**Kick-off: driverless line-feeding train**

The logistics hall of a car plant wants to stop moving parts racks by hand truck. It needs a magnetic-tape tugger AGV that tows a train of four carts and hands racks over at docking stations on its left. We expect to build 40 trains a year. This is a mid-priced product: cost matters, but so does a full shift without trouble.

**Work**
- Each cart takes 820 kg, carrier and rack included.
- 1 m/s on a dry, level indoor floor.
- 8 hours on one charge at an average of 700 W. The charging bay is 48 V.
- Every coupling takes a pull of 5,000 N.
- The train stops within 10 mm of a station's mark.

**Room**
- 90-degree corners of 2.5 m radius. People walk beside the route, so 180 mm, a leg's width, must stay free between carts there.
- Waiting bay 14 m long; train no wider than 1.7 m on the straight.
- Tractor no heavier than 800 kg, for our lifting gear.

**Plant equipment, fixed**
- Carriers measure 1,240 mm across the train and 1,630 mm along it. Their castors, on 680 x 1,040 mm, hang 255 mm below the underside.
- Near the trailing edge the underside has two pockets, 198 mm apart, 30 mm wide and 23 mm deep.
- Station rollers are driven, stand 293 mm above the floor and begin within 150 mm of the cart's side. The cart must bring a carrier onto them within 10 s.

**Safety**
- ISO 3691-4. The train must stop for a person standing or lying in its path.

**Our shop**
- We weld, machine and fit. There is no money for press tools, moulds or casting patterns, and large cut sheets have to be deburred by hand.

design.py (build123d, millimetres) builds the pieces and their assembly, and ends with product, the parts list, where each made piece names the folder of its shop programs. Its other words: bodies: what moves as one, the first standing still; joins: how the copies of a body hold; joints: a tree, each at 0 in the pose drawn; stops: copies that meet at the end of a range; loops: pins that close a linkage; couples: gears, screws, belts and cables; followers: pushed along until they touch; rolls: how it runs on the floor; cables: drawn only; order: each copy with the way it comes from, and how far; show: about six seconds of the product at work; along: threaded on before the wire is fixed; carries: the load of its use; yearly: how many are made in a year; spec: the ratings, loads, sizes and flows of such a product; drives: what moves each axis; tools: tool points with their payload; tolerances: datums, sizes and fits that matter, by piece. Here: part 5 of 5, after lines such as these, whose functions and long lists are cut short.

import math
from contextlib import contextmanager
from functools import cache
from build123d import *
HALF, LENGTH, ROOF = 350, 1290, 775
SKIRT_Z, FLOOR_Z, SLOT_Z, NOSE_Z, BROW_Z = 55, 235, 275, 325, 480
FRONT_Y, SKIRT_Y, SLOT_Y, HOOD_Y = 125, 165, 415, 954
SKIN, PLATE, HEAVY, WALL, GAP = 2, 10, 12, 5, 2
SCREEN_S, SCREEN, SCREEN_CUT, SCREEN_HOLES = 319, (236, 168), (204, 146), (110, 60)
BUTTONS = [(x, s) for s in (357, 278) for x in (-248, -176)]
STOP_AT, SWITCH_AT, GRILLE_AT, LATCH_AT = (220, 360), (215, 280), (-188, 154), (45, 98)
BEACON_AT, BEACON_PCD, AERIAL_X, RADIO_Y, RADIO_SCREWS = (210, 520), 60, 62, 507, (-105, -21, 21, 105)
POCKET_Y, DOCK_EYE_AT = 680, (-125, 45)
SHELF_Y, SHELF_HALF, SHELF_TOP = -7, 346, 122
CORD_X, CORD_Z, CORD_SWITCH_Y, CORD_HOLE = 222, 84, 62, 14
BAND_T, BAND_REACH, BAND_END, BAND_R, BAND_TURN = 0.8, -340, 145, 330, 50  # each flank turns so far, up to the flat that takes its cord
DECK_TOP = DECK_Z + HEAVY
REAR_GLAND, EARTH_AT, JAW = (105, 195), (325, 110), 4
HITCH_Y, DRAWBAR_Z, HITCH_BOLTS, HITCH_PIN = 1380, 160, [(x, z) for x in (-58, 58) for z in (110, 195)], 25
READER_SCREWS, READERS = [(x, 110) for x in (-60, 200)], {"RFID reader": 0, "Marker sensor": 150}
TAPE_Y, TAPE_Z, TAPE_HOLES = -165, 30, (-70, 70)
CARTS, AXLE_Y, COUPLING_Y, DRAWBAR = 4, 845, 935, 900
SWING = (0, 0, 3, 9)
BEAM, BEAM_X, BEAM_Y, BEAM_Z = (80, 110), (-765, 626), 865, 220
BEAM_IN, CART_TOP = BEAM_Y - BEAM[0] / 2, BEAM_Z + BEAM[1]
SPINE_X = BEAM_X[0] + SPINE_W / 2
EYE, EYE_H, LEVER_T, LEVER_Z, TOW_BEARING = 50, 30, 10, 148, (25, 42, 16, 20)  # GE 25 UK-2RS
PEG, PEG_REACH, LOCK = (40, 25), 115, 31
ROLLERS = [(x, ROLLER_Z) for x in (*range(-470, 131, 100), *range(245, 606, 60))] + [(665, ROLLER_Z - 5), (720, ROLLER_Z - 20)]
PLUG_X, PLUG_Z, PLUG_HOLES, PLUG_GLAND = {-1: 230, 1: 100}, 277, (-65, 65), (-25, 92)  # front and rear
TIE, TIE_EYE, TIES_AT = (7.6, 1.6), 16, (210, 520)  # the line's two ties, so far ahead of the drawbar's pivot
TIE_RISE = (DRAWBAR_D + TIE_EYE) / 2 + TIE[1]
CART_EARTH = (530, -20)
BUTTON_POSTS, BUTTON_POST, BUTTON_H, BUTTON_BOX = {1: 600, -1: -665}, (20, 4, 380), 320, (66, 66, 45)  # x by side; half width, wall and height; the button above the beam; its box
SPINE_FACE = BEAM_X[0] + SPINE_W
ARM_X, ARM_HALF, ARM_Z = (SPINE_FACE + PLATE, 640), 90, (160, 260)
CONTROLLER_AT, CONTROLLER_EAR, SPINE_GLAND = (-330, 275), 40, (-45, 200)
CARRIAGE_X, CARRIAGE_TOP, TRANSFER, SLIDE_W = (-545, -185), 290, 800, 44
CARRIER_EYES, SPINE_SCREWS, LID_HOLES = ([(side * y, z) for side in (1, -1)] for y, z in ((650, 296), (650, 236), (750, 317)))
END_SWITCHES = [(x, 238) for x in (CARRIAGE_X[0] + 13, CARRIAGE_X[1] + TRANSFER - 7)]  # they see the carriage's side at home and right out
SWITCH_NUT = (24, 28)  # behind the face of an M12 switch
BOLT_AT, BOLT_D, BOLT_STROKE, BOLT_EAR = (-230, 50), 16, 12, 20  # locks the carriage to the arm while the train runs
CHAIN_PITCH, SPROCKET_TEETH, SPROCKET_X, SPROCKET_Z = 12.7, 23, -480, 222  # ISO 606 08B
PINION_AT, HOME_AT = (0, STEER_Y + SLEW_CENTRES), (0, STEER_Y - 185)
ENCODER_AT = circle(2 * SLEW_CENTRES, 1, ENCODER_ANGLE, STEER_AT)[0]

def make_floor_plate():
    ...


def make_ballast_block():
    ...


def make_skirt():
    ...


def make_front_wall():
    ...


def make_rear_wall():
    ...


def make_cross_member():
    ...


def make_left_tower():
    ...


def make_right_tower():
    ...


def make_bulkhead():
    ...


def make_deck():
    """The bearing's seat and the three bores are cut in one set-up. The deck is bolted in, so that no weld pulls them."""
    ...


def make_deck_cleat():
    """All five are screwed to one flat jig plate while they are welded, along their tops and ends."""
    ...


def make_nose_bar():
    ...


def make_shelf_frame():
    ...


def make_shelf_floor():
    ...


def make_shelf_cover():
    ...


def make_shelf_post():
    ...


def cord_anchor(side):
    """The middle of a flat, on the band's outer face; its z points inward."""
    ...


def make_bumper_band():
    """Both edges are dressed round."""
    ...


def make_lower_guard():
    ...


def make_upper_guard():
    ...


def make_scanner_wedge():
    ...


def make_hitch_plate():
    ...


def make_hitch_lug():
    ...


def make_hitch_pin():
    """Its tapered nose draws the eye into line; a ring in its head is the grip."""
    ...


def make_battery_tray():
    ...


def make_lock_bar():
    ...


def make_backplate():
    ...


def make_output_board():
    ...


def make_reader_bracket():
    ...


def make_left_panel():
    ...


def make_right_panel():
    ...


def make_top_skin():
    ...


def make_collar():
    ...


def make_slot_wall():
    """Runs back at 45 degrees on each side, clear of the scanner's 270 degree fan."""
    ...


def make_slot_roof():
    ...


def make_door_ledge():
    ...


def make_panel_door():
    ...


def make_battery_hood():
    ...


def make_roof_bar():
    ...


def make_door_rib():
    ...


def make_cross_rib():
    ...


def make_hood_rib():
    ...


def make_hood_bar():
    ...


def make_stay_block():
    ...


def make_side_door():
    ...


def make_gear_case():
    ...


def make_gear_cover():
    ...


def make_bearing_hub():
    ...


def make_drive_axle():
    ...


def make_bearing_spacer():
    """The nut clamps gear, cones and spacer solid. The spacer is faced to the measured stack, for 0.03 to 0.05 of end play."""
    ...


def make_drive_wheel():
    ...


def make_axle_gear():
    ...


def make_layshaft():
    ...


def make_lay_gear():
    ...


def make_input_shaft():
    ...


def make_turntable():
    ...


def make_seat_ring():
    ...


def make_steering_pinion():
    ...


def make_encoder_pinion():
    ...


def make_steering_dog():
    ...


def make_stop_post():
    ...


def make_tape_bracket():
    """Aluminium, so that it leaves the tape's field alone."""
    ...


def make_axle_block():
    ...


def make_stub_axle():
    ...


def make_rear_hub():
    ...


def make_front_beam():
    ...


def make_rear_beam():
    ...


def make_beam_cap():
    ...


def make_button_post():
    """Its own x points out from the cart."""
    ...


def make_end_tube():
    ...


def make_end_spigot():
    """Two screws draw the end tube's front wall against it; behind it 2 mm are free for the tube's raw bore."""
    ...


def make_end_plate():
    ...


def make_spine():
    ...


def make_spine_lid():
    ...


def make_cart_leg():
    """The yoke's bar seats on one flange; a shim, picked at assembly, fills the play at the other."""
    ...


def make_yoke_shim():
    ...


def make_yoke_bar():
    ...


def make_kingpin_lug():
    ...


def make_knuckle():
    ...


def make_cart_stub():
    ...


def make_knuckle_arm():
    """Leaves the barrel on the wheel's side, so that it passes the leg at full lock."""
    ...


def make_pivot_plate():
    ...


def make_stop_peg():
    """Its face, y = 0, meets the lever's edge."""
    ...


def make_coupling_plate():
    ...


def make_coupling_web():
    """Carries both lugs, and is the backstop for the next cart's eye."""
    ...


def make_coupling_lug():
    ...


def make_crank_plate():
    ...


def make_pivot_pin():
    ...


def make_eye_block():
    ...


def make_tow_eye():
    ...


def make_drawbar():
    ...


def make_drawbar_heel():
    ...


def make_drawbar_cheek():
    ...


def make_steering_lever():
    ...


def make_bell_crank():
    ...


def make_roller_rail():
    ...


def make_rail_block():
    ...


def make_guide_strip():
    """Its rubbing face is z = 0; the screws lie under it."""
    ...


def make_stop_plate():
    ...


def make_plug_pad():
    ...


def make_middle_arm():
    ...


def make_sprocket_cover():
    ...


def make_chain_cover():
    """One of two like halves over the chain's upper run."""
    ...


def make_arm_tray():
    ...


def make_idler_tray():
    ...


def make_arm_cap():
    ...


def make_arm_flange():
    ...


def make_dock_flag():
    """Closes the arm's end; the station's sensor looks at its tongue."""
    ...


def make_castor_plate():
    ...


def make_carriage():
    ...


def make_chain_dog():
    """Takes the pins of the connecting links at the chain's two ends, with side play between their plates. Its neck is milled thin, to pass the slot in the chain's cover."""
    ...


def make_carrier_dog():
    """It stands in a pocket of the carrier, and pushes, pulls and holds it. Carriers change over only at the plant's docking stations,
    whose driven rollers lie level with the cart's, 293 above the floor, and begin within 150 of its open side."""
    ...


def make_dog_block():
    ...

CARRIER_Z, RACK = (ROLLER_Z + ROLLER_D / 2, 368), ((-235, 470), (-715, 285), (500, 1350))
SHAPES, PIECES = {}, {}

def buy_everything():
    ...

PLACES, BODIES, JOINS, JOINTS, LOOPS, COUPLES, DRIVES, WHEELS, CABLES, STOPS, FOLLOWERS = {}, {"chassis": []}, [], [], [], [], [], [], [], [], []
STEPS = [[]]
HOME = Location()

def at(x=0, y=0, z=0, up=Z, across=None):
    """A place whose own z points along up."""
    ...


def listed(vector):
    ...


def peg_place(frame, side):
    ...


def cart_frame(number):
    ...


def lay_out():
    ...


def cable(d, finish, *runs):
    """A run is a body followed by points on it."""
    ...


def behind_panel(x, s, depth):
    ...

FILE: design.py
def lay_cables():
    c, s, door = "chassis", "steering", "panel door"
    red, black, orange, grey, yellow = "red rubber", "black rubber", "orange rubber", "#9a968e rubber", "yellow rubber"
    # 48 V: battery, plug, fuse, two contactors, drives
    cable(9, red, (c, (-190, 830, 673), (-195, 825, 715), (-230, 790, 745), (-269, 735, 735), (-269, 715, 682)))
    cable(9, black, (c, (-100, 830, 673), (-110, 822, 720), (-180, 770, 755), (-262, 705, 740), (-269, 690, 682)))
    cable(9, red, (c, (-269, 680, 628), (-269, 680, 598)))
    cable(9, red, (c, (-275, 705, 562), (-275, 705, 525)))
    cable(9, red, (c, (-295, 675, 490), (-295, 640, 490)))
    cable(9, red, (c, (-300, 600, 525), (-306, 570, 590), (-300, 515, 642), (-265, 500, 650), (-235, 500, 650), (0, 505, 680), (170, 505, 682), (205, 520, 680), (210, 550, 680)))
    cable(9, black, (c, (-269, 665, 682), (-255, 655, 722), (-190, 625, 735), (0, 595, 730), (160, 580, 738), (203, 582, 730), (210, 585, 700)))
    cable(8, black, (c, (-272, 485, 592), (-274, 486, 615), (-268, 492, 638), (-240, 494, 640), (-222, 520, 642), (-220, 595, 645)))
    cable(5, black, (c, (-300, 735, 490), (-312, 750, 520), (-326, 650, 545), (-320, 480, 535), (-290, 465, 528), (-272, 440, 528)))  # precharge, across the second contactor
    # Branch fuses: one feed ahead of the contactors for the converter, one behind them for the steering and the carts, and the negative
    cable(5, red, (c, (-275, 625, 580), (-275, 525, 578)))
    cable(7, red, (c, (-270, 590, 525), (-270, 575, 552), (-272, 525, 560)))
    cable(7, black, (c, (-269, 650, 650), (-272, 600, 625), (-272, 560, 594), (-272, 525, 587)))
    cable(6, black, (c, (-272, 505, 548), (-272, 506, 470), (-274, 520, 432), (-274, 550, 425)))
    # Motors, brake and encoders
    for k in (-8, 0, 8):  # the three phases, 10 mm2 each, in single cores that bear the twist
        cable(7, orange, (c, (198 + k, 550, 600), (178 + k, 515 - k, 608), (90, 505 - k, 620), (25, 510 - k, 580), (-4 - k / 2, 522 - k, 500)),
              (s, (-10 - k, 528, 440), (-14 - k, 538, 410), (-24 - k, 557, 380), (-28 - k, 564, 359.5)))
    cable(5, grey, (c, (175, 600, 670), (100, 602, 668), (-100, 605, 664), (-195, 620, 660)))  # CAN and torque off, on to the steering drive
    cable(6, grey, (c, (215, 550, 655), (195, 500, 652), (110, 475, 645), (0, 482, 590), (-20, 490, 500)), (s, (-22, 492, 440), (-31, 492, 415), (-55, 492, 404), (-130, 492, 402), (-158, 495, 385), (-160, 497, 366.5)))
    cable(5, black, (c, (140, 268, 500), (135, 258, 550), (110, 290, 590), (30, 420, 590), (-15, 470, 510)), (s, (-18, 476, 440), (-28, 474, 412), (-55, 472, 400), (-105, 470, 396), (-120, 474, 384)))
    cable(4, yellow, (c, (-84, 245, 520), (-84, 250, 572), (-62, 300, 590), (-42, 450, 585), (-32, 506, 505)), (s, (-30, 508, 440), (-34, 510, 415), (-55, 516, 404), (-100, 538, 402), (-118, 546, 394), (-119, 543, 382.5)))  # the brake's switch
    cable(8, orange, (c, (-195, 650, 672), (-130, 640, 680), (-30, 622, 700), (35, 630, 705), (42, 655, 705), (30, 668, 705)))
    cable(5, grey, (c, (-195, 610, 605), (-100, 600, 602), (100, 600, 600), (150, 612, 582), (*ENCODER_AT, DECK_TOP + 55)))
    cable(4, grey, (c, (*HOME_AT, DECK_TOP + 12), (-5, 312, 550), (-60, 280, 580), (-115, 245, 555), (-120, 240, 520)))
    cable(5, grey, (c, (-130, 255, 520), (-128, 258, 560), (-80, 300, 600), (0, 430, 610), (20, 475, 510)), (s, (22, 475, 440), (28, 462, 405), (35, 425, 360), (38, 380, 280), (34, 345, 180), (30, 335, 90), (30, 335, TAPE_Z + 18)))
    cable(5, grey, (c, (-145, 255, 520), (-140, 255, 570), (-40, 300, 615), (170, 420, 590), (222, 515, 575), (226, 550, 575)))
    # 24 V and the stop circuit
    cable(7, black, (c, (-275, 550, 365), (-280, 450, 395), (-282, 310, 510), (-250, 250, 550), (-100, 225, 560), (0, 245, 545), (10, 255, 496)))
    cable(5, yellow, (c, (-65, 215, 520), (-90, 210, 545), (-230, 225, 535), (-292, 285, 505), (-302, 450, 490), (-297, 580, 490)))
    cable(4, yellow, (c, (-308, 640, 470), (-308, 675, 470)))
    cable(5, black, (c, (65, 262, 470), (85, 258, 470), (105, 263, 470)))
    cable(5, grey, (c, (-105, 230, 420), (-95, 228, 395), (0, 235, 385), (130, 250, 395), (140, 264, 425)))
    cable(5, black, (c, (-20, 260, 444), (-28, 258, 405), (-85, 258, 398), (-105, 258, 420)))
    cable(4, black, (c, (-30, 262, 470), (-42.5, 262, 470)))
    cable(7, yellow, (c, (3, FRONT_Y - 8, 155), (3, 160, 160), (0, 186, 195), (0, 190, 260), (-30, 215, 350), (-60, 230, 420)))
    cable(4, grey, (c, (-4, FRONT_Y - 8, 155), (-4, 155, 160), (-2, 178, 195), (-2, 180, 260), (-70, 205, 350), (-150, 225, 395), (-155, 228, 420)))  # warning field
    cable(4, yellow, (c, (-50, 250, 420), (-45, 248, 402), (40, 240, 400), (125, 255, 400), (192, 245, 450), (140, 255, 488), (123, 266, 493)))  # the brake's supply
    cable(5, yellow, (c, (-78, 255, 520), (-74, 256, 565), (0, 300, 600), (170, 420, 578), (214, 515, 563), (218, 550, 563)))  # quick stop and torque off
    cable(4, grey, (c, (-75, 240, 420), (-78, 240, 405), (-98, 240, 405), (-101, 240, 420)))
    cable(4, grey, (c, (-210, 250, 520), (-216, 250, 545), (-258, 268, 540), (-268, 320, 522), (-268, 380, 520)))
    # Each cord is crimped round its eye. The band's own spring pulls it with 5 N, and the adjuster takes up 2 mm more, to 15 N.
    # A push on the nose slackens both cords; one on a flank pulls the far cord. Either opens a switch.
    for side in (1, -1):
        cable(4, yellow, (c, (side * CORD_X, CORD_SWITCH_Y + 31, CORD_Z), (side * 195, 100, CORD_Z), (side * 158, 108, CORD_Z), (side * 150, 135, CORD_Z), (side * 90, 180, 140), (side * 12, 192, 205), (side * 11, 194, 260),
                          (-50 + side * 8, 205, 360), (-65 + side * 10, 210, 420)))
        eye = (cord_anchor(side) * Pos(0, 0, BAND_T + 20)).position
        cable(1.5, "steel", (c, (side * CORD_X, CORD_SWITCH_Y - 54, CORD_Z), (side * CORD_X, SHELF_Y, CORD_Z), eye))
    cable(4, grey, (c, (DOCK_EYE_AT[0], DOCK_EYE_AT[1] + 25, NOSE_Z), (DOCK_EYE_AT[0], DOCK_EYE_AT[1] + 30, 360), (-150, 170, 385), (-170, 225, 420)))
    cable(6, black, (c, (180, 268, 500), (185, 258, 550), (200, 330, 600), (210, 490, 700), (*BEACON_AT, ROOF - 25), (*BEACON_AT, ROOF)))
    cable(5, grey, (c, (-170, 255, 520), (-168, 258, 570), (-130, 340, 625), (-70, 470, 690), (-60, 500, ROOF - 40)))
    cable(3, black, (c, (30, 262, 496), (25, 262, 560), (-40, 320, 575), (-130, 520, 540), (-150, 620, 515), (-150, 640, 510)))
    for k, x in enumerate(READERS.values()):
        cable(5, grey, (c, (x, 870, 62), (x, 868, 110), (125 + 8 * k, 825, 165), (126 + 8 * k, 780, 170), (200, 748 + 8 * k, 180), (288, 748 + 8 * k, 195), (295, 748 + 8 * k, 250), (300, 640, 290 + 8 * k), (290, 400, 300 + 8 * k),
                        (235, 300, 305 + 8 * k), (0, 215 + 8 * k, 345), (-185 - 10 * k, 235, 385), (-195 - 10 * k, 240, 420)))
    # The panel's leads pass close under its hinges
    for k, (x, spot, depth, goal) in enumerate([*((*p, 47, goal) for p, goal in zip(BUTTONS, (-180, -70, -196, -204))), (*STOP_AT, 47, -60), (*SWITCH_AT, 47, 45), (0, SCREEN_S, 36, -110), (*GRILLE_AT, 32, 120)]):
        lane, top = -130 + 12 * k + 130 * (x > 0), 520 if goal < 0 else 497
        cable(4, grey, (door, behind_panel(x, spot, depth), behind_panel(x * 0.9, spot + 12, depth + 16), behind_panel((x + lane) / 2, spot / 2 + 205, 62), behind_panel(lane, 405, 56), behind_panel(lane, 445, 46)),
              (c, (lane, 420, 690), (lane, 400, 630), (goal, 275, 580), (goal, 250 if goal < 100 else 262, 545), (goal, 248 if goal < 100 else 267, top)))
    cable(5, "steel", (c, (EARTH_AT[0], LENGTH + 3, EARTH_AT[1]), (326, LENGTH + 14, 80), (332, LENGTH + 25, 15), (345, LENGTH + 60, 3)))
    # The line to the carts gathers 48 V from its fuse through the cart contactor, the negative, 24 V from the terminal row, CAN and the interlock from the PLC, and the stop circuit from the safety relay
    cable(5, red, (c, (-275, 455, 580), (-275, 407.5, 580)))
    cable(5, red, (c, (-270, 407.5, 558), (-270, 436, 552), (-264, 454, 520), (-266, 460, 482)))
    cable(4, yellow, (c, (-55, 215, 520), (-80, 204, 556), (-225, 215, 558), (-285, 290, 572), (-285, 362.5, 575)))  # its coil and mirror contact, from the safety relay
    cable(7, black, (c, (-272, 480, 548), (-272, 480, 482)))
    cable(6, grey, (c, (-210, 225, 520), (-218, 222, 548), (-266, 245, 520), (-268, 300, 475), (-268, 380, 468), (-268, 445, 468)))
    cable(5, black, (c, (-25, 245, 496), (-40, 235, 552), (-130, 212, 566), (-262, 225, 545), (-276, 295, 465), (-276, 380, 456), (-276, 445, 456)))
    cable(5, yellow, (c, (-70, 215, 520), (-88, 206, 554), (-222, 213, 555), (-262, 228, 538), (-272, 297, 485), (-272, 380, 476), (-272, 445, 476)))
    cable(12, grey, (c, (-272, 475, 442), (-278, 482, 405), (-308, 560, 370), (-310, 690, 340), (-298, 748, 275), (-295, 752, 225), (-270, 750, 182), (-175, 740, 170), (-132, 765, 170), (-128, 800, 170),
                     (-100, 860, 170), (50, 1080, 180), (REAR_GLAND[0], 1230, REAR_GLAND[1]), (REAR_GLAND[0], LENGTH, REAR_GLAND[1])))
    for number in range(1, CARTS + 1):
        here = lambda *points, k=number: [(cart_frame(k) * Pos(point)).position for point in points]
        cart, face, (off, reach), (near, far), tied = f"cart {number}", BEAM_Y + BEAM[0] / 2, PLUG_GLAND, TIES_AT, DRAWBAR_Z + TIE_RISE
        # The line lies over the drawbar, not round it. The front tie grips it and the rear one lets it slide, so that the bight between them feeds the steering's swing.
        # Each side of the front tie is at least 25 longer than its joint asks at either end of its range.
        if number > 1:
            start = (f"cart {number - 1}", *here((PLUG_X[1] + off, face + reach, PLUG_Z), (PLUG_X[1] + off + 5, face + reach + 45, PLUG_Z - 14), k=number - 1))
            bight = [(125, 775, 195), (165, 740, 100), (105, 650, 80)]
        else:
            start = (c, *[(REAR_GLAND[0], LENGTH + y, REAR_GLAND[1]) for y in (0, 35)])
            bight = [(125, 880, 145), (145, 770, 85), (95, 660, 95)]
        drape = [*bight, (35, far + 58, 158), (0, far, tied), (-28, far - 50, 162), (-92, (near + far) / 2, 82), (-28, near + 50, 162), (0, near, tied), (32, near - 40, 190), (110, near - 25, 215)]
        cable(12, grey, start, (f"drawbar {number}", *here(*[(x, -AXLE_Y - ahead, z) for x, ahead, z in drape])),
              (cart, *here((PLUG_X[-1] + off - 18, -face - reach - 40, PLUG_Z - 13), (PLUG_X[-1] + off, -face - reach, PLUG_Z))))
        x, y = CART_EARTH[0], BEAM_Y + CART_EARTH[1]
        cable(4, "steel", (cart, *here((x, y, BEAM_Z - 3), (x, y + 3, 120), (x + 3, y + 15, 20), (x + 10, y + 60, 3))))
        for side, x in BUTTON_POSTS.items():  # each stop station's lead runs down inside its post, and joins the line behind the front plug
            y, z, low, plug = -BEAM_Y, CART_TOP + BUTTON_H, CART_TOP - 33, PLUG_X[-1]
            cable(5, yellow, (cart, *here((x + side * BUTTON_POST[0], y, z), (x + side * 8, y, z - 5), (x, y, z - 22), (x, y, z - 60), (x, y, CART_TOP + 40), (x, y, CART_TOP),
                                          (x - side * 12, y - 2, CART_TOP - 26), (x - side * 50, y - 5, low), (x - side * 90, y - 5, low), (plug + side * 90, y - 5, low), (plug + side * 50, y - 5, low),
                                          (plug + side * 16, y - 13, PLUG_Z + 12), (plug + side * 5, y - 28, PLUG_Z + 7), (plug + side * 4, -face, PLUG_Z + 7))))
        box_x, box_y, (inlet_y, inlet_z) = SPINE_FACE - WALL - 22, CONTROLLER_AT[0], SPINE_GLAND
        for end, plug in PLUG_X.items():
            half = [(plug, face), (plug - 6, face - 22), (plug - 60, BEAM_Y), (SPINE_X + 60, BEAM_Y), (SPINE_X + 6, BEAM_IN + 30), (SPINE_X, BEAM_IN + 8), (SPINE_X, BEAM_IN - 30)]
            cable(8, grey, (cart, *here(*[(x, end * y, PLUG_Z) for x, y in half], (SPINE_X + 20, box_y + end * 220, PLUG_Z), (box_x, box_y + end * 90, PLUG_Z), (box_x, box_y + end * 55, PLUG_Z))))
        cable(7, grey, (cart, *here((box_x, box_y + 55, PLUG_Z - 18), (box_x - 12, box_y + 120, 245), (box_x - 45, inlet_y - 60, inlet_z + 5), (box_x - 25, inlet_y - 4, inlet_z),
                                    (box_x, inlet_y, inlet_z), (ARM_X[0], inlet_y, inlet_z), (SPROCKET_X - 40, inlet_y, inlet_z))))
        # End switches and lock, carrier sensors, and the switches in the pegs
        (home_x, z), (out_x, _), tail = *END_SWITCHES, ARM_HALF + SWITCH_NUT[1] - 50
        cable(5, black, (cart, *here((box_x, box_y + 55, PLUG_Z - 8), (box_x - 8, box_y + 125, 258), (box_x - 40, inlet_y - 55, inlet_z + 16), (box_x - 22, inlet_y - 3, inlet_z + 6),
                                     (box_x, inlet_y, inlet_z + 3.5), (ARM_X[0], inlet_y, inlet_z + 3.5), (home_x - 8, 0, 215), (home_x, 40, z - 4), (home_x, tail, z))))
        cable(5, black, (cart, *here((home_x, tail, z), (home_x + 15, 50, z - 6), (-400, BOLT_AT[1], 225), (BOLT_AT[0] - 28, BOLT_AT[1], 225))))
        cable(4, black, (cart, *here((BOLT_AT[0] + 28, BOLT_AT[1], 225), (200, 55, 235), (out_x - 25, 48, z), (out_x, tail, z))))
        for y, z in CARRIER_EYES:
            x, end = SPINE_FACE - WALL + SWITCH_NUT[0] - 50, 1 if y > box_y else -1
            cable(4, black, (cart, *here((x, y, z), (x - 18, y - end * 10, z), (x - 20, box_y + end * 110, z), (box_x, box_y + end * 55, z))))
        for side in (-1, 1):
            back = [(peg_place(HOME, side) * Pos(0, -y, LEVER_Z + LEVER_T / 2 + rise)).position for y, rise in ((PEG[1] - SWITCH_NUT[0] + 50, 0), (63, 8), (66, 50))]
            y, z = -face - 8 - 3 * side, BEAM_Z - 8
            cable(4, black, (cart, *here(*back, (back[2].X - 18, y - 12, z + 14), (-170, y, z + 14), (-225, y, z), (-320, -BEAM_Y + 3 * side, z), (-480, -AXLE_Y + 3 * side, z), (-530, -800 + 3 * side, z - 8),
                                         (-610 + 3 * side, -760, z - 8), (-620 + 3 * side, -680, 250), (box_x - 10 + 3 * side, box_y - 110, 258), (box_x + 3 * side, box_y - 55, 258))))


WHITE, GREY, YELLOW = "#f1eee6 paint", "#666b72 paint", "#f2a007 paint"

MADE = {
    ("mild steel S235", WHITE): "Floor plate, Front wall, Shelf frame, Shelf floor, Nose bar, Roof bar, Door rib, Cross rib, Hood rib, Hood bar",
    ("mild steel S235", GREY): "Skirt, Rear wall, Cross member, Left tower, Right tower, Bulkhead, Deck, Deck cleat, Hitch plate, Hitch lug, Battery tray, Lock bar, Axle block, Ballast block",
    ("steel DC01", WHITE): "Shelf cover, Lower guard, Upper guard, Left panel, Right panel, Top skin, Collar, Slot wall, Slot roof, Door ledge, Panel door, Battery hood, Side door",
    ("galvanised steel DX51D", "zinc steel"): "Backplate, Yoke shim, Sprocket cover, Chain cover",
    ("spring steel", "#d8d020 paint"): "Bumper band",
    ("mild steel S235", "zinc steel"): "Shelf post, Stay block, Steering dog, Stop post, Guide strip",
    ("aluminium 6061-T6", "aluminium"): "Gear case, Gear cover, Scanner wedge",
    ("aluminium 5052-H32", "aluminium"): "Tape bracket, Reader bracket",
    ("steel C45", "blackened steel"): "Bearing hub, Bearing spacer, Drive wheel, Seat ring, Rear hub",
    ("alloy steel 42CrMo4", "blackened steel"): "Drive axle, Stub axle, Hitch pin, Turntable, Input shaft",
    ("case-hardening steel 16MnCr5", "ground steel"): "Axle gear, Layshaft, Lay gear, Steering pinion",
    ("acetal (POM)", "white plastic"): "Encoder pinion",
    ("FR4", "green plastic"): "Output board",
    ("mild steel S235", YELLOW): "Front beam, Rear beam, Beam cap, End tube, End plate, Spine, Spine lid, Cart leg, Pivot plate, Coupling plate, Crank plate, Stop peg, Tow eye, Roller rail, "
                                 "Rail block, Plug pad, Button post, End spigot, Middle arm, Arm flange, Arm cap, Dock flag, Castor plate, Carriage, Chain dog, Carrier dog, Dog block, Coupling web, Coupling lug, Stop plate, Arm tray, Idler tray",
    ("structural steel S355", YELLOW): "Drawbar, Drawbar heel",
    ("mild steel S235", "black paint"): "Yoke bar, Kingpin lug, Knuckle, Knuckle arm, Eye block, Steering lever, Bell crank",
    ("structural steel S355", "black paint"): "Cart stub, Pivot pin, Drawbar cheek",
}
PIECES.update({name: {"folder": name.lower().replace(" ", "_"), "material": material, "finish": finish} for (material, finish), names in MADE.items() for name in names.split(", ")})
PIECES["Bumper band"]["flexible"] = True


def copies(piece, shape=None):
    """Every copy of a piece, in its place."""
    shape = shape or SHAPES[piece]
    return [shape.moved(place) for place in PLACES[piece]]


if __name__ == "__main__":
    buy_everything()
    lay_out()
    assembly = Compound(children=[
        *copies("Floor plate", make_floor_plate()),  # Floor plate
        *copies("Cross member", make_cross_member()),  # Cross member
        *copies("Front wall", make_front_wall()),  # Front wall
        *copies("Rear wall", make_rear_wall()),  # Rear wall
        *copies("Skirt", make_skirt()),  # Skirt
        *copies("Bulkhead", make_bulkhead()),  # Bulkhead
        *copies("Left tower", make_left_tower()),  # Left tower
        *copies("Right tower", make_right_tower()),  # Right tower
        *copies("Deck cleat", make_deck_cleat()),  # Deck cleat
        *copies("Deck", make_deck()),  # Deck
        *copies("Nose bar", make_nose_bar()),  # Nose bar
        *copies("Shelf frame", make_shelf_frame()),  # Shelf frame
        *copies("Shelf floor", make_shelf_floor()),  # Shelf floor
        *copies("Ballast block", make_ballast_block()),  # Ballast block
        *copies("Grommet 40"),  # Grommet 40
        *copies("Grommet 20"),  # Grommet 20
        *copies("Grommet 14"),  # Grommet 14
        *copies("Axle block", make_axle_block()),  # Axle block
        *copies("Stub axle", make_stub_axle()),  # Stub axle
        *copies("Lock nut M20"),  # Lock nut M20
        *copies("Rear hub", make_rear_hub()),  # Rear hub
        *copies("Rear tyre"),  # Rear tyre
        *copies("Bearing 30206 outer ring"),  # Bearing 30206 outer ring
        *copies("Bearing 30206 inner ring"),  # Bearing 30206 inner ring
        *copies("Hub seal"),  # Hub seal
        *copies("Hub nut"),  # Hub nut
        *copies("Hub cap"),  # Hub cap
        *copies("Cap screw M12x30, thread lock"),  # Cap screw M12x30, thread lock
        *copies("Steering gearbox"),  # Steering gearbox
        *copies("Steering gearbox output"),  # Steering gearbox output
        *copies("Steering gearbox input"),  # Steering gearbox input
        *copies("Key 6x20"),  # Key 6x20
        *copies("Steering pinion", make_steering_pinion()),  # Steering pinion
        *copies("Pinion washer"),  # Pinion washer
        *copies("Cap screw M6x20, thread lock"),  # Cap screw M6x20, thread lock
        *copies("Steering motor"),  # Steering motor
        *copies("Steering motor rotor"),  # Steering motor rotor
        *copies("Cap screw M5x16, thread lock"),  # Cap screw M5x16, thread lock
        *copies("Steering encoder"),  # Steering encoder
        *copies("Steering encoder shaft"),  # Steering encoder shaft
        *copies("Encoder pinion", make_encoder_pinion()),  # Encoder pinion
        *copies("Set screw, thread lock"),  # Set screw, thread lock
        *copies("Cap screw M4x10, thread lock"),  # Cap screw M4x10, thread lock
        *copies("Stop post", make_stop_post()),  # Stop post
        *copies("Cap screw M10x30, thread lock"),  # Cap screw M10x30, thread lock
        *copies("Home switch"),  # Home switch
        *copies("Gear case", make_gear_case()),  # Gear case
        *copies("Dowel"),  # Dowel
        *copies("Bearing hub", make_bearing_hub()),  # Bearing hub
        *copies("Bearing 30207 outer ring"),  # Bearing 30207 outer ring
        *copies("Bearing 30207 inner ring"),  # Bearing 30207 inner ring
        *copies("Axle seal"),  # Axle seal
        *copies("Drive axle", make_drive_axle()),  # Drive axle
        *copies("Bearing spacer", make_bearing_spacer()),  # Bearing spacer
        *copies("Bearing 6204 outer ring"),  # Bearing 6204 outer ring
        *copies("Bearing 6204 inner ring"),  # Bearing 6204 inner ring
        *copies("Key 10x32"),  # Key 10x32
        *copies("Axle gear", make_axle_gear()),  # Axle gear
        *copies("Axle nut"),  # Axle nut
        *copies("Layshaft", make_layshaft()),  # Layshaft
        *copies("Key 8x25"),  # Key 8x25
        *copies("Bearing 6007 outer ring"),  # Bearing 6007 outer ring
        *copies("Bearing 6007 inner ring"),  # Bearing 6007 inner ring
        *copies("Input shaft", make_input_shaft()),  # Input shaft
        *copies("Lay gear", make_lay_gear()),  # Lay gear
        *copies("Bearing 6203 outer ring"),  # Bearing 6203 outer ring
        *copies("Bearing 6203 inner ring"),  # Bearing 6203 inner ring
        *copies("Case cap"),  # Case cap
        *copies("Gear cover", make_gear_cover()),  # Gear cover
        *copies("Cap screw M6x30, thread lock"),  # Cap screw M6x30, thread lock
        *copies("Traction motor"),  # Traction motor
        *copies("Traction motor rotor"),  # Traction motor rotor
        *copies("Cap screw M8x25, thread lock"),  # Cap screw M8x25, thread lock
        *copies("Drive wheel", make_drive_wheel()),  # Drive wheel
        *copies("Drive tyre"),  # Drive tyre
        *copies("Cap screw M10x25, thread lock"),  # Cap screw M10x25, thread lock
        *copies("Brake"),  # Brake
        *copies("Brake disc"),  # Brake disc
        *copies("Cap screw M5x55, thread lock"),  # Cap screw M5x55, thread lock
        *copies("Motor encoder"),  # Motor encoder
        *copies("Turntable", make_turntable()),  # Turntable
        *copies("Steering dog", make_steering_dog()),  # Steering dog
        *copies("Slewing bearing outer ring"),  # Slewing bearing outer ring
        *copies("Slewing bearing inner ring"),  # Slewing bearing inner ring
        *copies("Cap screw M10x45, thread lock"),  # Cap screw M10x45, thread lock
        *copies("Seat ring", make_seat_ring()),  # Seat ring
        *copies("Tape bracket", make_tape_bracket()),  # Tape bracket
        *copies("Tape sensor"),  # Tape sensor
        *copies("Cap screw M6x12, thread lock"),  # Cap screw M6x12, thread lock
        *copies("Fan"),  # Fan
        *copies("Cap screw M4x35"),  # Cap screw M4x35
        *copies("Traction drive"),  # Traction drive
        *copies("Cap screw M5x10, thread lock"),  # Cap screw M5x10, thread lock
        *copies("Steering drive"),  # Steering drive
        *copies("Contactor"),  # Contactor
        *copies("Second contactor"),  # Second contactor
        *copies("Main fuse"),  # Main fuse
        *copies("Branch fuses"),  # Branch fuses
        *copies("Battery plug"),  # Battery plug
        *copies("Converter"),  # Converter
        *copies("Precharge unit"),  # Precharge unit
        *copies("Cart terminals"),  # Cart terminals
        *copies("Cart contactor"),  # Cart contactor
        *copies("Backplate", make_backplate()),  # Backplate
        *copies("Clinch nut M5"),  # Clinch nut M5
        *copies("Standoff"),  # Standoff
        *copies("DIN rail"),  # DIN rail
        *copies("Button screw M5x8, thread lock"),  # Button screw M5x8, thread lock
        *copies("Terminal row"),  # Terminal row
        *copies("Safety relay"),  # Safety relay
        *copies("PLC"),  # PLC
        *copies("Output board", make_output_board()),  # Output board
        *copies("Cap screw M3x6"),  # Cap screw M3x6
        *copies("Reader bracket", make_reader_bracket()),  # Reader bracket
        *copies("RFID reader"),  # RFID reader
        *copies("Marker sensor"),  # Marker sensor
        *copies("Cap screw M5x12"),  # Cap screw M5x12
        *copies("Cable gland"),  # Cable gland
        *copies("Button screw M6x12, thread lock"),  # Button screw M6x12, thread lock
        *copies("Battery tray", make_battery_tray()),  # Battery tray
        *copies("Roller track"),  # Roller track
        *copies("Button screw M8x16, thread lock"),  # Button screw M8x16, thread lock
        *copies("Cord switch"),  # Cord switch
        *copies("Shelf post", make_shelf_post()),  # Shelf post
        *copies("Button screw M5x12, thread lock"),  # Button screw M5x12, thread lock
        *copies("Shelf cover", make_shelf_cover()),  # Shelf cover
        *copies("Door stay rod"),  # Door stay rod
        *copies("Door stay tube"),  # Door stay tube
        *copies("Stay screw, thread lock"),  # Stay screw, thread lock
        *copies("Top skin", make_top_skin()),  # Top skin
        *copies("Clinch nut M4"),  # Clinch nut M4
        *copies("Door ledge", make_door_ledge()),  # Door ledge
        *copies("Collar", make_collar()),  # Collar
        *copies("Slot wall", make_slot_wall()),  # Slot wall
        *copies("Slot roof", make_slot_roof()),  # Slot roof
        *copies("Left panel", make_left_panel()),  # Left panel
        *copies("Right panel", make_right_panel()),  # Right panel
        *copies("Roof bar", make_roof_bar()),  # Roof bar
        *copies("Piano hinge fixed leaf"),  # Piano hinge fixed leaf
        *copies("Piano hinge moving leaf"),  # Piano hinge moving leaf
        *copies("Side door", make_side_door()),  # Side door
        *copies("Clinch nut M6"),  # Clinch nut M6
        *copies("Side lock"),  # Side lock
        *copies("Side lock spindle"),  # Side lock spindle
        *copies("Lock ring nut"),  # Lock ring nut
        *copies("Lock tongue"),  # Lock tongue
        *copies("Radio"),  # Radio
        *copies("Button screw M4x8"),  # Button screw M4x8
        *copies("Aerial"),  # Aerial
        *copies("Docking sensor"),  # Docking sensor
        *copies("Panel door", make_panel_door()),  # Panel door
        *copies("Door rib", make_door_rib()),  # Door rib
        *copies("Cross rib", make_cross_rib()),  # Cross rib
        *copies("Blind grommet"),  # Blind grommet
        *copies("Press stud"),  # Press stud
        *copies("Sounder"),  # Sounder
        *copies("Lock nut M4"),  # Lock nut M4
        *copies("Touch panel"),  # Touch panel
        *copies("Touch panel screen"),  # Touch panel screen
        *copies("Legend plate"),  # Legend plate
        *copies("Stop disc"),  # Stop disc
        *copies("Switch plate"),  # Switch plate
        *copies("Switch label"),  # Switch label
        *copies("Mode selector collar"),  # Mode selector collar
        *copies("Mode selector"),  # Mode selector
        *copies("Reset button collar"),  # Reset button collar
        *copies("Reset button"),  # Reset button
        *copies("Start button collar"),  # Start button collar
        *copies("Start button"),  # Start button
        *copies("Halt button collar"),  # Halt button collar
        *copies("Halt button"),  # Halt button
        *copies("Emergency stop collar"),  # Emergency stop collar
        *copies("Emergency stop"),  # Emergency stop
        *copies("Control switch collar"),  # Control switch collar
        *copies("Control switch"),  # Control switch
        *copies("Contact block"),  # Contact block
        *copies("Panel latch"),  # Panel latch
        *copies("Panel latch spindle"),  # Panel latch spindle
        *copies("Hinge fixed leaf"),  # Hinge fixed leaf
        *copies("Hinge moving leaf"),  # Hinge moving leaf
        *copies("Eye bolt"),  # Eye bolt
        *copies("Signal tower"),  # Signal tower
        *copies("Signal tower lens"),  # Signal tower lens
        *copies("Button screw M5x16"),  # Button screw M5x16
        *copies("Document pocket"),  # Document pocket
        *copies("Document sleeve"),  # Document sleeve
        *copies("Scanner"),  # Scanner
        *copies("Scanner window"),  # Scanner window
        *copies("Scanner wedge", make_scanner_wedge()),  # Scanner wedge
        *copies("Scanner screw, thread lock"),  # Scanner screw, thread lock
        *copies("Lower guard", make_lower_guard()),  # Lower guard
        *copies("Upper guard", make_upper_guard()),  # Upper guard
        *copies("Bumper band", make_bumper_band()),  # Bumper band
        *copies("Button screw M4x8, thread lock"),  # Button screw M4x8, thread lock
        *copies("Cord eye"),  # Cord eye
        *copies("Battery"),  # Battery
        *copies("Lock bar", make_lock_bar()),  # Lock bar
        *copies("Cap screw M8x16, thread lock"),  # Cap screw M8x16, thread lock
        *copies("Hitch plate", make_hitch_plate()),  # Hitch plate
        *copies("Hitch lug", make_hitch_lug()),  # Hitch lug
        *copies("Hitch bolt"),  # Hitch bolt
        *copies("Lock nut M16"),  # Lock nut M16
        *copies("Battery hood", make_battery_hood()),  # Battery hood
        *copies("Hood rib", make_hood_rib()),  # Hood rib
        *copies("Hood bar", make_hood_bar()),  # Hood bar
        *copies("Hood handle"),  # Hood handle
        *copies("Stay rod"),  # Stay rod
        *copies("Stay tube"),  # Stay tube
        *copies("Stay block", make_stay_block()),  # Stay block
        *copies("Spine", make_spine()),  # Spine
        *copies("Front beam", make_front_beam()),  # Front beam
        *copies("Beam cap", make_beam_cap()),  # Beam cap
        *copies("End spigot", make_end_spigot()),  # End spigot
        *copies("Rail block", make_rail_block()),  # Rail block
        *copies("Plug pad", make_plug_pad()),  # Plug pad
        *copies("Button post", make_button_post()),  # Button post
        *copies("Cart leg", make_cart_leg()),  # Cart leg
        *copies("Pivot plate", make_pivot_plate()),  # Pivot plate
        *copies("Crank plate", make_crank_plate()),  # Crank plate
        *copies("Pivot pin", make_pivot_pin()),  # Pivot pin
        *copies("Stop peg", make_stop_peg()),  # Stop peg
        *copies("Rear beam", make_rear_beam()),  # Rear beam
        *copies("Coupling plate", make_coupling_plate()),  # Coupling plate
        *copies("Coupling web", make_coupling_web()),  # Coupling web
        *copies("Coupling lug", make_coupling_lug()),  # Coupling lug
        *copies("Middle arm", make_middle_arm()),  # Middle arm
        *copies("Arm flange", make_arm_flange()),  # Arm flange
        *copies("Dock flag", make_dock_flag()),  # Dock flag
        *copies("Castor plate", make_castor_plate()),  # Castor plate
        *copies("Lock nut M10"),  # Lock nut M10
        *copies("Stop plate", make_stop_plate()),  # Stop plate
        *copies("Button screw M8x12, thread lock"),  # Button screw M8x12, thread lock
        *copies("Carrier sensor"),  # Carrier sensor
        *copies("Cart switch"),  # Cart switch
        *copies("Cart controller"),  # Cart controller
        *copies("Stop station"),  # Stop station
        *copies("Stop station head"),  # Stop station head
        *copies("Post plug"),  # Post plug
        *copies("End tube", make_end_tube()),  # End tube
        *copies("End plate", make_end_plate()),  # End plate
        *copies("Lock nut M12"),  # Lock nut M12
        *copies("Guide roller"),  # Guide roller
        *copies("Guide strip", make_guide_strip()),  # Guide strip
        *copies("Strip screw, thread lock"),  # Strip screw, thread lock
        *copies("Roller rail", make_roller_rail()),  # Roller rail
        *copies("Roller"),  # Roller
        *copies("Roller nut"),  # Roller nut
        *copies("Cart plug"),  # Cart plug
        *copies("End plug"),  # End plug
        *copies("Eye block", make_eye_block()),  # Eye block
        *copies("Steering lever", make_steering_lever()),  # Steering lever
        *copies("Drawbar cheek", make_drawbar_cheek()),  # Drawbar cheek
        *copies("Pivot bush"),  # Pivot bush
        *copies("Drawbar", make_drawbar()),  # Drawbar
        *copies("Drawbar heel", make_drawbar_heel()),  # Drawbar heel
        *copies("Tow eye", make_tow_eye()),  # Tow eye
        *copies("Tow bearing"),  # Tow bearing
        *copies("Heel bush"),  # Heel bush
        *copies("Line tie"),  # Line tie
        *copies("Drawbar pin"),  # Drawbar pin
        *copies("Bell crank", make_bell_crank()),  # Bell crank
        *copies("Thrust washer"),  # Thrust washer
        *copies("Yoke bar", make_yoke_bar()),  # Yoke bar
        *copies("Kingpin lug", make_kingpin_lug()),  # Kingpin lug
        *copies("Yoke shim", make_yoke_shim()),  # Yoke shim
        *copies("Knuckle", make_knuckle()),  # Knuckle
        *copies("Cart stub", make_cart_stub()),  # Cart stub
        *copies("Knuckle arm", make_knuckle_arm()),  # Knuckle arm
        *copies("Kingpin bush"),  # Kingpin bush
        *copies("Kingpin washer"),  # Kingpin washer
        *copies("Kingpin"),  # Kingpin
        *copies("Cart wheel"),  # Cart wheel
        *copies("Cart wheel tyre"),  # Cart wheel tyre
        *copies("Track rod"),  # Track rod
        *copies("Rod screw, thread lock"),  # Rod screw, thread lock
        *copies("Relay rod"),  # Relay rod
        *copies("Long rod"),  # Long rod
        *copies("Transfer gearmotor"),  # Transfer gearmotor
        *copies("Transfer gearmotor output"),  # Transfer gearmotor output
        *copies("Drive sprocket"),  # Drive sprocket
        *copies("Idler bracket"),  # Idler bracket
        *copies("Idler sprocket"),  # Idler sprocket
        *copies("Chain"),  # Chain
        *copies("Sprocket cover", make_sprocket_cover()),  # Sprocket cover
        *copies("Carriage lock"),  # Carriage lock
        *copies("Carriage lock bolt"),  # Carriage lock bolt
        *copies("Arm tray", make_arm_tray()),  # Arm tray
        *copies("Idler tray", make_idler_tray()),  # Idler tray
        *copies("Guide rail"),  # Guide rail
        *copies("Floating block"),  # Floating block
        *copies("Guide block"),  # Guide block
        *copies("Arm cap", make_arm_cap()),  # Arm cap
        *copies("Carriage", make_carriage()),  # Carriage
        *copies("Chain dog", make_chain_dog()),  # Chain dog
        *copies("Carrier dog", make_carrier_dog()),  # Carrier dog
        *copies("Dog block", make_dog_block()),  # Dog block
        *copies("Dog screw, thread lock"),  # Dog screw, thread lock
        *copies("Dog roller"),  # Dog roller
        *copies("Chain cover", make_chain_cover()),  # Chain cover
        *copies("Castor fork"),  # Castor fork
        *copies("Castor wheel"),  # Castor wheel
        *copies("Spine lid", make_spine_lid()),  # Spine lid
        *copies("Lid catch"),  # Lid catch
        *copies("Hitch pin", make_hitch_pin()),  # Hitch pin
        *copies("Linch pin"),  # Linch pin
        *copies("Carrier"),  # Carrier
        *copies("Carrier castor"),  # Carrier castor
        *copies("Rack"),  # Rack
        *copies("Rack curtain"),  # Rack curtain
    ])

product = {
    "name": "Magnetic-tape tugger AGV towing a cart train",
    "yearly": 40,
    "pieces": {name: PIECES[name] for name in PLACES},
    "bodies": BODIES,
    "joins": JOINS,
    "joints": JOINTS,
    "loops": LOOPS,
    "couples": COUPLES,
    "followers": FOLLOWERS,
    "drives": DRIVES,
    "rolls": {"along": [0, -1, 0], "wheels": WHEELS, "driven_by": "drive wheel"},
    "stops": STOPS,
    # 48 V, 100 A fuse: battery > plug > fuse > two contactors in series > traction drive (38 A, peak 76), on 16 mm2. Behind the contactors,
    #   a 20 A fuse feeds the steering drive (10 A, peak 30) and a 15 A fuse the carts' gearmotors (3 A each), through the cart contactor and the line along the drawbars.
    #   The first contactor closes without load, the PLC charges the drives through the precharge unit, and then the second closes.
    # 24 V, 8 A: converter, fed ahead of the contactors through a 10 A fuse and started by the control switch > terminal row > PLC, safety relay, output board, touch panel, radio,
    #   fan and sensors, and the carts' controllers, switches and locks (1 A, one lock at a time), which so keep their positions through every stop.
    # Traction motor (three cores of 10 mm2) and its encoder: traction drive. Steering motor and absolute encoder: steering drive.
    # CAN: PLC > traction drive > steering drive, and PLC > cart terminals > cart line > each cart's controller.
    # Each cart's controller: gearmotor and encoder, carriage lock and its switch, home and end switch, two carrier sensors, two switches in the stop pegs.
    #   Their interlock loop runs back to the PLC: the train moves only with every carriage home and locked. The pegs' switches report over CAN, and leave it free to drive out of the bend.
    #   The end plug's hood, always on the last cart, closes that loop and the stop circuit's two channels, and ends the CAN line.
    #   A carriage moves only while the train stands at a docking station and has its release. With no carrier before the sensors, its last 100 mm home are crept at the least current that moves it.
    # Brake (1 A), signal tower and sounder: output board, switched by the PLC; the brake's supply passes the safety relay, and a 20 V clamp lets it bite within 40 ms.
    #   The brake's switch and the cart contactor's mirror contact lie in the safety relay's feedback loop: it gives no torque unless the brake has shut at the last stop.
    # Scanner, warning field: PLC, which slows to 0.3 m/s. Protective field, 2.5 m at 1 m/s: safety relay > quick stop on the motor at 0.45 m/s2 (1.3 m with all delays),
    #   steering alive, contactors in; at rest, torque off and brake. A lying body of 200 (ISO 3691-4) is then 1.2 m off and still in the plane, there 183 high.
    #   The train goes on by itself when the field is clear.
    # Emergency stops (the panel's and two on each cart, in series in both channels) and cord switches: safety relay > at once brake on, traction torque off and the cart contactor open, so that every carriage stands on its worm within 0.1 s (15 mm);
    #   both main contactors drop 3 s later, so that it steers to the end. Only the reset button restores them.
    #   A loaded carrier that rolls on into the dogs is caught by the gearmotor's slip clutch.
    #   The bumper's 333 mm stop the full train from 0.55 m/s; docking, bends and the first metre after each start are driven at 0.3 m/s.
    #   A corner of 2.5 m or a U-turn of 3.5 m leaves 200 between the carts' inner corners. A U-turn of 2.5 m leaves 30: it is laid only where people are kept out,
    #   and past 90 degrees of any bend under 3.5 m the train creeps at 0.1 m/s with its sounder on.
    # Tape sensor, RFID reader, marker, home and docking sensors, other buttons: PLC inputs.
    "cables": CABLES,
    "order": STEPS[0],
    "show": [{"light": True, "seconds": 0.3}, {"move": {"drive wheel": 600, **{f"drawbar {k + 1}": -SWING[k] for k in range(CARTS) if SWING[k]}}, "seconds": 1.7},
             {"move": {"drive wheel": 800, "steering": 15, "drawbar 1": -12, "cart 1": 12}, "seconds": 1.2},
             {"move": {"drive wheel": 1000, "steering": -15, "drawbar 1": 12, "cart 1": -12}, "seconds": 1.6},
             {"move": {"drive wheel": 1150, "steering": 0, "drawbar 1": 0, "cart 1": 0}, "seconds": 1.2},
             {"move": {f"cart {k + 1} lock": -BOLT_STROKE for k in range(CARTS)}, "seconds": 0.2},
             {"move": {f"cart {k + 1} transfer": (0.5 if k else 1) * TRANSFER for k in range(CARTS)}, "seconds": 1.5}],
    "tools": [{"on": f"Middle arm-{k + 1}", "at": listed((cart_frame(k + 1) * at(z=CARRIER_Z[0])).position), "payload_kg": 820} for k in range(CARTS)],
    "tolerances": {"together": [["Gear case", "Gear cover"]]},
    "carries": [{"on": [f"Roller-{k + len(ROLLERS) * rail}" for rail in (0, 1) for k in (1, 4, 8, 12)], "newtons": 8000}],
    "spec": {"grams": 670000 + CARTS * 200000, "volts": 48, "watts": 700, "run_hours": 8,
             "loads": [{"on": "Hitch pin-1", "newtons": 5000, "way": [0, 1, 0], "at": [0, HITCH_Y, DRAWBAR_Z]}]},
}
